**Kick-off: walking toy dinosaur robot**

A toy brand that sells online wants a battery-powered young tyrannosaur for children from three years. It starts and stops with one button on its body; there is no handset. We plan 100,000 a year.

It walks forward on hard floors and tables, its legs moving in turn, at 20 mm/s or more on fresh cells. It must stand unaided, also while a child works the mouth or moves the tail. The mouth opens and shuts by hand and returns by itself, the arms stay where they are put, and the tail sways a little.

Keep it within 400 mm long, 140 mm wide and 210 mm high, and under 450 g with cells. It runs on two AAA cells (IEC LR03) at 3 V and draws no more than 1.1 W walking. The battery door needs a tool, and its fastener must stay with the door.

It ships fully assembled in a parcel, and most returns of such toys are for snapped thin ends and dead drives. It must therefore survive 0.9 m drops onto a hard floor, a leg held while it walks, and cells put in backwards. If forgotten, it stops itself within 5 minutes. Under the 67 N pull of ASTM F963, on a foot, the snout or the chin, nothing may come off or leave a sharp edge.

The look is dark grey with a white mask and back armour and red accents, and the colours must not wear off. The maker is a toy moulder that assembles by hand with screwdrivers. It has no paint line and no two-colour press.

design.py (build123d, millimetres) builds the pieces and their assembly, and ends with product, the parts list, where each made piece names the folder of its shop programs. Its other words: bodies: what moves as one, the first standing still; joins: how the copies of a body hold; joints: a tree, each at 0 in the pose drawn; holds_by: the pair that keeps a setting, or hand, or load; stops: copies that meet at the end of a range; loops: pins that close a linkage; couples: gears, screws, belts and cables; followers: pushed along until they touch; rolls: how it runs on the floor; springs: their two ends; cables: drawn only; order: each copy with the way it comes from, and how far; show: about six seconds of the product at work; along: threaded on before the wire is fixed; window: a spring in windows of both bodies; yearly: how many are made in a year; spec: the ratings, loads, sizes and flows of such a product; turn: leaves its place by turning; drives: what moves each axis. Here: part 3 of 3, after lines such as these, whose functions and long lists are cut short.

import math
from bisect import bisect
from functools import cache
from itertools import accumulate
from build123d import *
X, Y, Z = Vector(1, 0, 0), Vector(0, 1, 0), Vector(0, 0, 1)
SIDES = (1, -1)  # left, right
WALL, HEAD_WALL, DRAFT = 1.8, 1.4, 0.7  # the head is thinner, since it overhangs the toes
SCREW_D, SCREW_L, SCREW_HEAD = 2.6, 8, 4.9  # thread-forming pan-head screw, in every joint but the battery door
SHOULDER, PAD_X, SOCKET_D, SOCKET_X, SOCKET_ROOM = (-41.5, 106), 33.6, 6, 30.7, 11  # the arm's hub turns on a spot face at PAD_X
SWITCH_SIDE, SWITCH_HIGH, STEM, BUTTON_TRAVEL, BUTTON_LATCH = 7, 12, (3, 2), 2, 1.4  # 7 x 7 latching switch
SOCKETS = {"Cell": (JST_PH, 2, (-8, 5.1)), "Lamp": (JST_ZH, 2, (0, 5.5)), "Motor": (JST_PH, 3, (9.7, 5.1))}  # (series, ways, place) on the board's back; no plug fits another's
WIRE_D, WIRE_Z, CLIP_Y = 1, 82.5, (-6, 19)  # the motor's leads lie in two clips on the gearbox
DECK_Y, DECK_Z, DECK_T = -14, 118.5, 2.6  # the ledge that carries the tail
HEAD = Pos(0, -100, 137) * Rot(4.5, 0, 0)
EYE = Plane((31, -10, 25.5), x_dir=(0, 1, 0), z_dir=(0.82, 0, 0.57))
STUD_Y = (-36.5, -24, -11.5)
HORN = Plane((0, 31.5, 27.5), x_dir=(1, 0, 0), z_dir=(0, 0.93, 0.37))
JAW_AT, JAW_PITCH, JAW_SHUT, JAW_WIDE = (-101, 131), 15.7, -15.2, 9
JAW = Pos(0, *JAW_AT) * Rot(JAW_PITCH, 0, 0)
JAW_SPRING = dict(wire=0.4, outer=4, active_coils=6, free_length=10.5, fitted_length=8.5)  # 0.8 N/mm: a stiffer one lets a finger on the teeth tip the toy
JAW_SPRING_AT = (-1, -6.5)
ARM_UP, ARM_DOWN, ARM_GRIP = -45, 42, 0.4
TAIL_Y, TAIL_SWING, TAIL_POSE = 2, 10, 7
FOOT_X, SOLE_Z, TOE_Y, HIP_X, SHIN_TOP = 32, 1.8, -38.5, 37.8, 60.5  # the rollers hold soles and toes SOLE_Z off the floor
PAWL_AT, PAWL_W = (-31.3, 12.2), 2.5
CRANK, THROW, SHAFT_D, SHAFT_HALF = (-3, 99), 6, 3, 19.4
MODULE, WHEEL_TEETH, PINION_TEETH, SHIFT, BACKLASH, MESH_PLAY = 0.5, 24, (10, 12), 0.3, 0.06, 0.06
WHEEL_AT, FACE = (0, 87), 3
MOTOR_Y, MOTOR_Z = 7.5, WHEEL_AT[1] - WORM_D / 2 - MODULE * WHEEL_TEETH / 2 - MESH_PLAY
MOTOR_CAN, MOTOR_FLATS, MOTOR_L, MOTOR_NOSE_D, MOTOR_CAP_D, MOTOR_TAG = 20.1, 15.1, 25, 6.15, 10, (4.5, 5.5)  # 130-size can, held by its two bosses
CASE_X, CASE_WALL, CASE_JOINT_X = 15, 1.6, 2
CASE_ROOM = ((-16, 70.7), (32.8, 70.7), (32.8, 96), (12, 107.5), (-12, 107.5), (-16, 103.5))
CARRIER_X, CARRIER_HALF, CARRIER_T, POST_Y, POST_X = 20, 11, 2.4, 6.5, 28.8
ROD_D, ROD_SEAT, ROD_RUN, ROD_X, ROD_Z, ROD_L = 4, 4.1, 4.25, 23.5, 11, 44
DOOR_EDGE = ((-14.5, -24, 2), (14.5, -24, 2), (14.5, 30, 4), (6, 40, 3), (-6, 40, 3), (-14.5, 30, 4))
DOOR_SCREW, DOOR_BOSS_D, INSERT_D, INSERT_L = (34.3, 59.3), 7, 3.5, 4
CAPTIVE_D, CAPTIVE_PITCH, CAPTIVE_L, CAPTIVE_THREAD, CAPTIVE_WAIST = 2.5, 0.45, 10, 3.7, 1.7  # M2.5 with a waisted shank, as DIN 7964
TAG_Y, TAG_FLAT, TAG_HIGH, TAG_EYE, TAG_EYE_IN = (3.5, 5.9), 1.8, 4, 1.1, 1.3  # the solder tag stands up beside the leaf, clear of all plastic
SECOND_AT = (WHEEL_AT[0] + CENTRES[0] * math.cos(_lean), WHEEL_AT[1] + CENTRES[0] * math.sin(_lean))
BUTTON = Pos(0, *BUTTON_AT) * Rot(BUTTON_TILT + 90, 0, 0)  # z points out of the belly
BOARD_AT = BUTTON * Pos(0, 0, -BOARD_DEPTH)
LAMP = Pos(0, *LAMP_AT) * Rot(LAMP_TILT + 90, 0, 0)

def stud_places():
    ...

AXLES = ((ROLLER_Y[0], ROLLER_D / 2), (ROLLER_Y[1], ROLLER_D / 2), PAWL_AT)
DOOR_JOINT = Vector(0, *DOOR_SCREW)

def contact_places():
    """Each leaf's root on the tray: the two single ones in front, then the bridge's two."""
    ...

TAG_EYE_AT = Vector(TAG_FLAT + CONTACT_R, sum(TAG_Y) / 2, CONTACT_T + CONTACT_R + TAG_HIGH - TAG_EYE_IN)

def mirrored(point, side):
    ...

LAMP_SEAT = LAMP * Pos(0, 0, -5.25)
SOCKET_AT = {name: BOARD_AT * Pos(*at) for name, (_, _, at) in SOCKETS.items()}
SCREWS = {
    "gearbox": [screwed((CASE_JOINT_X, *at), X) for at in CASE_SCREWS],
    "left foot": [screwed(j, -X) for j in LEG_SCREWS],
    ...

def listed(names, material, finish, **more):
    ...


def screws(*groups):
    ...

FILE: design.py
def put(copies, way=None, travel=None):
    step = {"put": copies.split(", ") if isinstance(copies, str) else copies}
    return step if way is None else {**step, "from": list(way), "travel": travel}


def drive_in(group, travel=60):
    return [put([copy], Plane(place).z_dir, travel) for copy, place in zip(screws(group), SCREWS[group])]


def world(frame, *point):
    return list((frame * Pos(*point)).position)


def leg_steps(hand, n, out):
    axle = lambda k: f"Axle-{3 * n - 3 + k}"
    return [
        {"group": f"{hand} drive roller", "steps": [put(f"Ratchet roller-{n}"), put(f"Tyre-{n}", -X, 10), put(axle(1), X, 20)]},
        {"group": f"{hand} heel roller", "steps": [put(f"Roller-{n}"), put(axle(2), X, 20), put(f"Sole-{n}", -Z, 10)]},
        {"group": f"{hand} ratchet", "steps": [put(f"@{hand} drive roller"), put(f"Pawl-{n}", Z, 10), put(axle(3), X, 20)]},
        {"group": f"{hand} shin", "steps": [put(f"Shin {hand}-1"), put(f"@{hand} ratchet", out, 30), put(f"@{hand} heel roller", out, 30)]},
        {"group": f"{hand} leg", "steps": [put(f"Leg {hand}-1"), put(f"@{hand} shin", -out, 40), *drive_in(f"{hand} foot", 35),
                                           put(f"Shin plug-{n}", -out, 15), put(f"Toe cap-{n}", -Y, 20)]},
        {"group": f"{hand} slide", "steps": [put(f"Carrier-{n}"), put(f"Guide rod-{2 * n - 1}, Guide rod-{2 * n}", Y, 45)]},
        {"group": f"{hand} side", "steps": [put(f"Torso {hand}-1"), put(f"Armour {hand}-1", out, 45), put(f"@{hand} slide", -out, 50), put(f"Rod keeper-{2 * n - 1}, Rod keeper-{2 * n}", -out, 40),
                                            *drive_in(f"{hand} keepers"), put(f"@{hand} leg", out, 45), *drive_in(f"{hand} hip"), put(f"Arm {hand}-1", out, 25)]},
    ]


def leg_bodies(hand, n):
    return {f"{hand} leg": [f"Leg {hand}-1", f"Shin {hand}-1", f"Shin plug-{n}", f"Toe cap-{n}", f"Sole-{n}", f"Carrier-{n}",
                            *(f"Axle-{3 * n - k}" for k in range(3)), *screws(f"{hand} foot", f"{hand} hip")],
            f"{hand} toe roller": [f"Ratchet roller-{n}", f"Tyre-{n}"], f"{hand} heel roller": [f"Roller-{n}"], f"{hand} pawl": [f"Pawl-{n}"], f"{hand} arm": [f"Arm {hand}-1"]}


def hinge(name, on, x, at, **more):
    return {"name": name, "type": "hinge", "on": on, "moves": name, "at": [x, *at], "axis": [1, 0, 0], **more}


def leg_joints(hand, side):
    return [{"name": f"{hand} leg", "type": "slide", "on": "torso", "moves": f"{hand} leg", "at": [side * ROD_X, *CRANK], "axis": [0, 1, 0], "range": [-THROW, THROW]},
            hinge(f"{hand} toe roller", f"{hand} leg", side * FOOT_X, AXLES[0]), hinge(f"{hand} heel roller", f"{hand} leg", side * FOOT_X, AXLES[1]),
            hinge(f"{hand} pawl", f"{hand} leg", side * FOOT_X, PAWL_AT, range=[-12, 0.5]),
            hinge(f"{hand} arm", "torso", side * PAD_X, SHOULDER, range=[ARM_UP, ARM_DOWN], holds_by=[f"Arm {hand}-1", f"Torso {hand}-1"])]


def lead(finish, *stations):
    """28 AWG stranded wire in the torso. A station is a point and the way on from it."""
    return {"d": WIRE_D, "finish": finish, "through": [["torso", list(point), list(Vector(way).normalized())] for point, way in stations]}


def at_plug(name, k, sign):
    """A wire's end in the first (0) or last (1) way of its plug; it arrives (1) or leaves (-1) there."""
    series, ways, _ = SOCKETS[name]
    return world(SOCKET_AT[name], SIDES[k] * series["pitch"] * (ways - 1) / 2, 0, -series["mated"]), Plane(BOARD_AT).z_dir * sign


def cell_lead(finish, k):
    tag = world(contact_places()[k], *(TAG_EYE_AT - Z * TAG_EYE))
    loop = (((1, -20.5, 79.5), (-1, -0.2, 1)), ((-3, -22.5, 81), (-1.3, -1.1, -0.3))) if k == 0 else (((-3, -20, 76.5), (-0.6, -0.4, 1.3)), ((-6.5, -23, 80), (-0.6, -0.8, 0.1)))
    return lead(finish, (tag, Z), *loop, at_plug("Cell", k, 1))


def motor_lead(finish, k):
    x, y = CASE_X + 0.7 + 1.1 * k, MOTOR_Y + MOTOR_L + 5 + 1.1 * k
    tag = Vector(SIDES[k] * MOTOR_TAG[0], MOTOR_Y + MOTOR_L + 4, MOTOR_Z + MOTOR_TAG[1])
    return lead(finish, (tag, X + Y * 0.3), ((CASE_X - 3.3, y, WIRE_Z), X), ((x, MOTOR_Y + MOTOR_L + 1, WIRE_Z), -Y), ((x, CASE_ROOM[0][0] - 1, WIRE_Z), -Y), at_plug("Motor", 1 - k, 1))


def lamp_lead(finish, k):
    x = SIDES[k]
    return lead(finish, at_plug("Lamp", k, -1), ((x, -27.5, 81), (0, -0.2, 1)), ((x, -34, 85), -Y), (world(LAMP_SEAT, 1.25 * x, 0, -4), Plane(LAMP).z_dir))


HANDS = (("left", 1, 1), ("right", 2, -1))
GREY, WHITE, RED = "#47494b plastic", "#f2f2f2 plastic", "#d01c24 plastic"
RATIO = WHEEL_TEETH * WHEEL_TEETH / PINION_TEETH[0] * WHEEL_TEETH / PINION_TEETH[1]
MOTOR_RPM, MOTOR_NM, LEG_PUSH = 8000, 0.001, 2  # through 115:1 that is 70 rpm and some 40 N mm at the cranks; a leg needs 2 N at most
HAND_FORCE, TOY_PULL = 20, 67  # the push on a screwdriver; the tension test of ASTM F963

product = {
    "name": "Walking toy dinosaur robot",
    "yearly": 100000,
    "pieces": {
        **listed("Torso left, Torso right, Neck left, Neck right, Skull, Palate, Horn, Jaw, Lower teeth, Leg left, Leg right, Shin left, Shin right, "
                 "Sole, Button", "ABS", GREY),
        **listed("Battery door", "ABS", GREY, threads=[{"male": False, "d": CAPTIVE_D, "pitch": CAPTIVE_PITCH, "from": list(DOOR_JOINT - Z * WALL), "to": list(DOOR_JOINT)}]),
        **listed("Battery tray", "ABS", GREY, set=True),
        **listed("Mask, Armour left, Armour right, Tail, Tail keeper", "ABS", WHITE),
        **listed("Chest plug, Shin plug", "TPE", GREY),
        **listed("Armour plug left, Armour plug right", "TPE", WHITE),
        **listed("Stud, Toe cap, Tail ridge", "ABS", RED),
        **listed("Eye left, Eye right", "PC", "#0c0c10 plastic"),
        **listed("Arm left, Arm right", "TPU", GREY),
        **listed("Tyre", "TPE", "black rubber"),
        **listed("Gearbox left, Gearbox right, Rod keeper", "ABS", "black plastic"),
        **listed("Worm, Second gear, Clutch hub, Spring collar, Crank, Roller, Ratchet roller", "acetal (POM)", WHITE),
        **listed("Worm wheel, Output gear, Carrier, Pawl", "PA6", "#e8e2cf plastic"),
        **listed("Crankshaft, Gear pin, Guide rod, Axle", "cold-heading steel C10C", "nickel"),
        **listed("Clutch spring, Jaw spring", "stainless steel 304", "stainless steel"),
        **listed("Cell contact, Bridge contact", "phosphor bronze", "nickel", flexible=True),
        **listed("Board", "FR4", "green"),
        "Screw": {"bought": f"TAPPING {SCREW_D}x{SCREW_L}"},
        "Door screw": {"bought": f"captive pan-head screw M{CAPTIVE_D} x {CAPTIVE_L}, waisted shank", "material": "steel", "finish": "zinc steel", "grams": 0.5,
                       "threads": [{"male": True, "d": CAPTIVE_D, "pitch": CAPTIVE_PITCH, "from": [0, 0, CAPTIVE_THREAD - CAPTIVE_L], "to": [0, 0, -CAPTIVE_L]}]},
        "Insert": {"bought": f"INSERT M{CAPTIVE_D}x{INSERT_L}"},
        **{name: {"bought": bought, "material": "PA6", "finish": "white plastic", "grams": 0.1} for name, bought in (
            ("Cell socket", "JST B2B-PH-K header, 2 A"), ("Cell plug", "JST PHR-2 plug, 2 A"), ("Motor socket", "JST B3B-PH-K header, 2 A"),
            ("Motor plug", "JST PHR-3 plug, 2 A"), ("Lamp socket", "JST B2B-ZR header, 1 A"), ("Lamp plug", "JST ZHR-2 plug, 1 A"))},
        "Cell": {"bought": "CELL AAA"},
        "Lamp": {"bought": "LED 3", "finish": "#6a1018 plastic"},
        "Motor": {"bought": "DC motor 130, 3 V 1 W, knurled shaft", "material": "steel", "finish": "zinc steel", "grams": 16},
        "Motor shaft": {"bought": "DC motor 130, 3 V 1 W, knurled shaft", "material": "steel", "finish": "steel", "grams": 0.9},
        "Switch": {"bought": "latching push switch 7 x 7, 2 poles, 30 V 0.5 A", "material": "PA6", "finish": "black plastic", "grams": 0.5},
        "Switch plunger": {"bought": "latching push switch 7 x 7, 2 poles, 30 V 0.5 A", "material": "acetal (POM)", "finish": "white plastic", "grams": 0.1},
    },
    "bodies": {
        "torso": ["Torso right-1"],
        "crank": ["Crankshaft-1", "Output gear-1", "Clutch hub-1", "Clutch spring-1", "Spring collar-1", "Crank-1", "Crank-2"],
        "second gear": ["Second gear-1"],
        "worm wheel": ["Worm wheel-1"],
        "rotor": ["Motor shaft-1", "Worm-1"],
        **leg_bodies("left", 1),
        **leg_bodies("right", 2),
        "jaw": ["Jaw-1", "Lower teeth-1"],
        "tail": ["Tail-1", "Tail ridge-1", "Tail keeper-1", *screws("tail")],
        "button": ["Button-1", "Switch plunger-1"],
    },
    "joins": [
        *([part, "Crankshaft-1", "press"] for part in ("Clutch hub-1", "Spring collar-1", "Crank-1", "Crank-2")),  # on the flats
        ["Worm-1", "Motor shaft-1", "press"],
        ["Button-1", "Switch plunger-1", "press"],
        ["Switch-1", "Board-1", "solder"],
        *([f"{name} socket-1", "Board-1", "solder"] for name in SOCKETS),
        *([f"{name} plug-1", f"{name} socket-1", "press"] for name in SOCKETS),
        ["Insert-1", "Battery tray-1", "press"],  # set hot
        ["Chest plug-1", "Torso left-1", "press"],
        ["Mask-1", "Skull-1", "glue"],  # solvent cement, as are the next three
        ["Horn-1", "Skull-1", "glue"],
        *([f"Stud-{k + 1}", "Mask-1", "glue"] for k in range(len(STUD_Y))),
        ["Lower teeth-1", "Jaw-1", "glue"],
        *(["Battery tray-1", contact, "stake"] for contact in ("Cell contact-1", "Cell contact-2", "Bridge contact-1")),
        *(join for hand, n, _ in HANDS for join in (
            [f"Armour plug {hand}-1", f"Armour {hand}-1", "press"], [f"Shin plug-{n}", f"Shin {hand}-1", "press"], [f"Tyre-{n}", f"Ratchet roller-{n}", "press"],
            [f"Toe cap-{n}", f"Leg {hand}-1", "snap"], [f"Toe cap-{n}", f"Shin {hand}-1", "snap"])),
    ],
    "joints": [
        hinge("crank", "torso", 0, CRANK),
        hinge("second gear", "torso", 0, SECOND_AT),
        hinge("worm wheel", "torso", 0, WHEEL_AT),
        {"name": "rotor", "type": "hinge", "on": "torso", "moves": "rotor", "at": [0, MOTOR_Y, MOTOR_Z], "axis": [0, 1, 0]},
        *leg_joints("left", 1),
        *leg_joints("right", -1),
        hinge("jaw", "torso", 0, JAW_AT, range=[JAW_SHUT, JAW_WIDE]),
        {"name": "tail", "type": "hinge", "on": "torso", "moves": "tail", "at": [0, TAIL_Y, DECK_Z], "axis": [0, 0, 1], "range": [-TAIL_SWING - TAIL_POSE, TAIL_SWING - TAIL_POSE]},
        {"name": "button", "type": "slide", "on": "torso", "moves": "button", "at": world(BUTTON, 0, 0, -2), "axis": list(-Plane(BUTTON).z_dir), "range": [0, BUTTON_TRAVEL],
         "holds_by": ["Switch plunger-1", "Switch-1"]},
    ],
    "stops": [
        {"joint": "jaw", "at": JAW_SHUT, "between": ["Lower teeth-1", "Palate-1"]},
        {"joint": "jaw", "at": JAW_WIDE, "between": ["Jaw-1", "Neck left-1"]},
        {"joint": "tail", "at": -TAIL_SWING - TAIL_POSE, "between": ["Tail-1", "Torso left-1"]},
        {"joint": "tail", "at": TAIL_SWING - TAIL_POSE, "between": ["Tail-1", "Torso right-1"]},
        *({"joint": f"{hand} arm", "at": ARM_DOWN, "between": [f"Arm {hand}-1", f"Torso {hand}-1"]} for hand, _, _ in HANDS),
        *({"joint": "button", "at": at, "between": ["Switch plunger-1", "Switch-1"]} for at in (0, BUTTON_TRAVEL)),
    ],
    "loops": [{"between": [f"{hand} leg", "crank"], "type": "slot", "at": [side * (CARRIER_X + 1.2), CRANK[0], CRANK[1] + side * THROW], "axis": [1, 0, 0], "along": [0, 0, 1]}
              for hand, _, side in HANDS],
    "couples": [
        {"follows": "worm wheel", "drive": "rotor", "ratio": -1 / WHEEL_TEETH, "between": ["Worm wheel-1", "Worm-1"]},
        {"follows": "second gear", "drive": "worm wheel", "ratio": -PINION_TEETH[0] / WHEEL_TEETH, "between": ["Second gear-1", "Worm wheel-1"]},
        {"follows": "crank", "drive": "second gear", "ratio": -PINION_TEETH[1] / WHEEL_TEETH, "between": ["Output gear-1", "Second gear-1"]},
    ],
    "followers": [{"joint": f"{hand} pawl", "between": [f"Pawl-{n}", f"Ratchet roller-{n}"], "toward": 1} for hand, n, _ in HANDS],
    "drives": [{"joint": "rotor", "by": ["Motor-1", "Motor shaft-1"], "rated": MOTOR_NM, "peak": 0.0022, "speed": MOTOR_RPM * 6}],
    "rolls": {"along": [0, -1, 0], "wheels": [wheel for hand, n, _ in HANDS for wheel in ([f"{hand} toe roller", f"Tyre-{n}"], [f"{hand} heel roller", f"Roller-{n}"])]},
    "springs": [{"copy": "Jaw spring-1", "from": ["torso", world(JAW, 0, *JAW_SPRING_AT)],
                 "to": ["jaw", world(JAW, 0, JAW_SPRING_AT[0] + JAW_SPRING["fitted_length"], JAW_SPRING_AT[1])], "window": True}],

    # The one rail: 3 V from two AAA cells in series (the bridge contact joins them), from the left (+) and right (-) contact by the first pair of leads to J1 (2 A).
    #   It gives 0.4 A walking, 0.6 to 0.8 A while the clutch slips, and 1.05 A at a start or stall (1.4 A from a stiff 3 V). The resettable fuse F1 (holds 0.75 A) is for short circuits.
    #   The MOSFET Q2 (3 A) in the return conducts only when the cells lie the right way round; reversed cells pass no current.
    # Motor: by the second pair from J2 (2 A), switched by the MOSFET Q1 (3 A), with the freewheel diode D1 and C1 across it. It has no brake or encoder.
    # Stop button: the latching switch SW1 feeds only the controller U1 and the lamp, 8 mA. With the button out, R2 holds Q1 off, whatever U1 does.
    # U1 reads the motor's current at the shunt R3. It stops the motor after 1 s over 0.55 A (a stall draws 0.6 A even from cells down to 1.8 V)
    #   and after 3 minutes of walking; only switching off and on starts it again.
    # Pilot lamp: 5 mA from U1 through R1, by the third pair from J3, while the motor runs. No lead crosses a joint.
    "cables": [cell_lead("red plastic", 0), cell_lead("black plastic", 1), motor_lead("red plastic", 0), motor_lead("black plastic", 1),
               lamp_lead("black plastic", 0), lamp_lead("yellow plastic", 1)],
    "order": [
        # Motor, cell contacts and lamp get their leads on the bench, while they are loose; each pair ends in its plug.
        {"group": "motor", "steps": [put("Motor-1, Motor shaft-1"), put("Worm-1", -Y, 12)]},
        {"group": "crankshaft", "steps": [put("Crankshaft-1"), put("Clutch hub-1", -X, 15), put("Output gear-1", X, 32), put("Clutch spring-1", X, 30), put("Spring collar-1", X, 14),
                                          put("Second gear-1", (0, SECOND_AT[0] - CRANK[0], SECOND_AT[1] - CRANK[1]), 10)]},
        {"group": "tray", "steps": [put("Battery tray-1"), put("Insert-1", Z, 8), put("Cell contact-1, Cell contact-2, Bridge contact-1", Z, 12)]},
        {"group": "gearbox", "steps": [put("Gearbox right-1"), put("Gear pin-1, Gear pin-2", X, 20), put("@crankshaft", X, 35), put("Worm wheel-1", X, 30),
                                       put("@motor", X, 35), put("Gearbox left-1", X, 25), *drive_in("gearbox", 25), put("Crank-1", X, 8), put("Crank-2", -X, 8)]},
        *leg_steps("left", 1, X),
        *leg_steps("right", 2, -X),
        {"group": "mask", "steps": [put("Mask-1"), put("Eye left-1", -Plane(HEAD * EYE.location).z_dir, 12), put("Eye right-1", -mirrored(Plane(HEAD * EYE.location).z_dir, -1), 12),
                                    *(put(f"Stud-{k + 1}", Plane(HEAD * place).z_dir, 10) for k, place in enumerate(stud_places()))]},
        {"group": "skull", "steps": [put("Skull-1"), put("Horn-1", -Plane(HEAD * HORN.location).z_dir, 60), put("@mask", Plane(HEAD).z_dir, 40), put("Palate-1", -Plane(HEAD).z_dir, 15), *drive_in("palate", 25)]},
        {"group": "jaw", "steps": [put("Jaw-1"), put("Lower teeth-1", Plane(JAW).z_dir, 10), put("Jaw spring-1", -Plane(JAW).z_dir, 10)]},
        {"group": "head", "steps": [put("Neck left-1"), put("@jaw", -X, 50), put("@skull", -X, 50), put("Neck right-1", -X, 50), *drive_in("neck", 50)]},
        {"group": "tail", "steps": [put("Tail ridge-1"), put("Tail-1", -Z, 20), put("Tail keeper-1", -Z, 10), *drive_in("tail", 25)]},
        {"group": "board", "steps": [put("Board-1"), put("Switch-1, Switch plunger-1", Plane(BUTTON).z_dir, 10), put("Button-1", Plane(BUTTON).z_dir, 10),
                                     put([f"{name} socket-1" for name in SOCKETS], -Plane(BUTTON).z_dir, 6)]},
        # The right half lies open side up, and each part drops into its seat. The worm holds the crank pins upright, and each leg is gripped at mid stroke.
        put("@right side"),
        put("@tray", X, 45), put("@gearbox", X, 60), put("@board", X, 50), put("Lamp-1", X, 20),
        *({"put": [f"{name} plug-1"], "path": [list(Plane(BUTTON).z_dir * -6), [35, 0, 0]]} for name in SOCKETS),
        put("@head", X, 60), put("@tail", X, 50),
        put("@left side", X, 80), *drive_in("torso"), *drive_in("armour", 30),
        put("Chest plug-1", X, 25), put("Armour plug left-1", X, 20), put("Armour plug right-1", -X, 20),
        put("Cell-1, Cell-2", -Z, 22),
        {"put": ["Battery door-1"], "turn": {"at": [0, DOOR_EDGE[0][1], 50.5], "axis": [1, 0, 0], "angle": -8}, "path": [[0, 1.3, -0.3], [0, 2, -2], [0, 0, -12]]},
        put("Door screw-1", -Z, 20),
    ],
    "show": [
        {"move": {"button": BUTTON_TRAVEL}, "seconds": 0.2},
        {"move": {"button": BUTTON_LATCH}, "seconds": 0.1},
        {"light": True, "seconds": 0.1},
        {"move": {"rotor": round(-1440 * RATIO), "roll": 16 * THROW}, "seconds": 3.5, "steady": True},
        {"move": {"button": BUTTON_TRAVEL}, "seconds": 0.2},
        {"move": {"button": 0}, "light": False, "seconds": 0.2},
        {"move": {"jaw": JAW_SHUT}, "seconds": 0.6},
        {"move": {"jaw": 0}, "seconds": 0.2},
        {"move": {"left arm": ARM_UP + 9, "right arm": ARM_UP + 9}, "seconds": 0.7},
        {"move": {"tail": -TAIL_SWING - TAIL_POSE}, "seconds": 0.6},
    ],
    "spec": {"size": [360, None, 190], "grams": 380, "volts": 3, "watts": 1.1,
             "work": [{"drive": "rotor", "by": "motor", "out": "crank", "travel": round(360 / RATIO, 1), "newtons": 2 * LEG_PUSH * THROW, "rated": 1000 * MOTOR_NM}],
             "loads": [{"on": "Leg left-1", "newtons": TOY_PULL, "way": [1, 0, 0], "at": [58, -25, 9]},
                       *({"on": "Skull-1", "newtons": TOY_PULL, "way": [0, 0, way], "at": world(HEAD, 0, -52, 16)} for way in SIDES),
                       {"on": "Door screw-1", "newtons": HAND_FORCE, "way": [0, 0, 1], "at": list(DOOR_JOINT)}]},
}
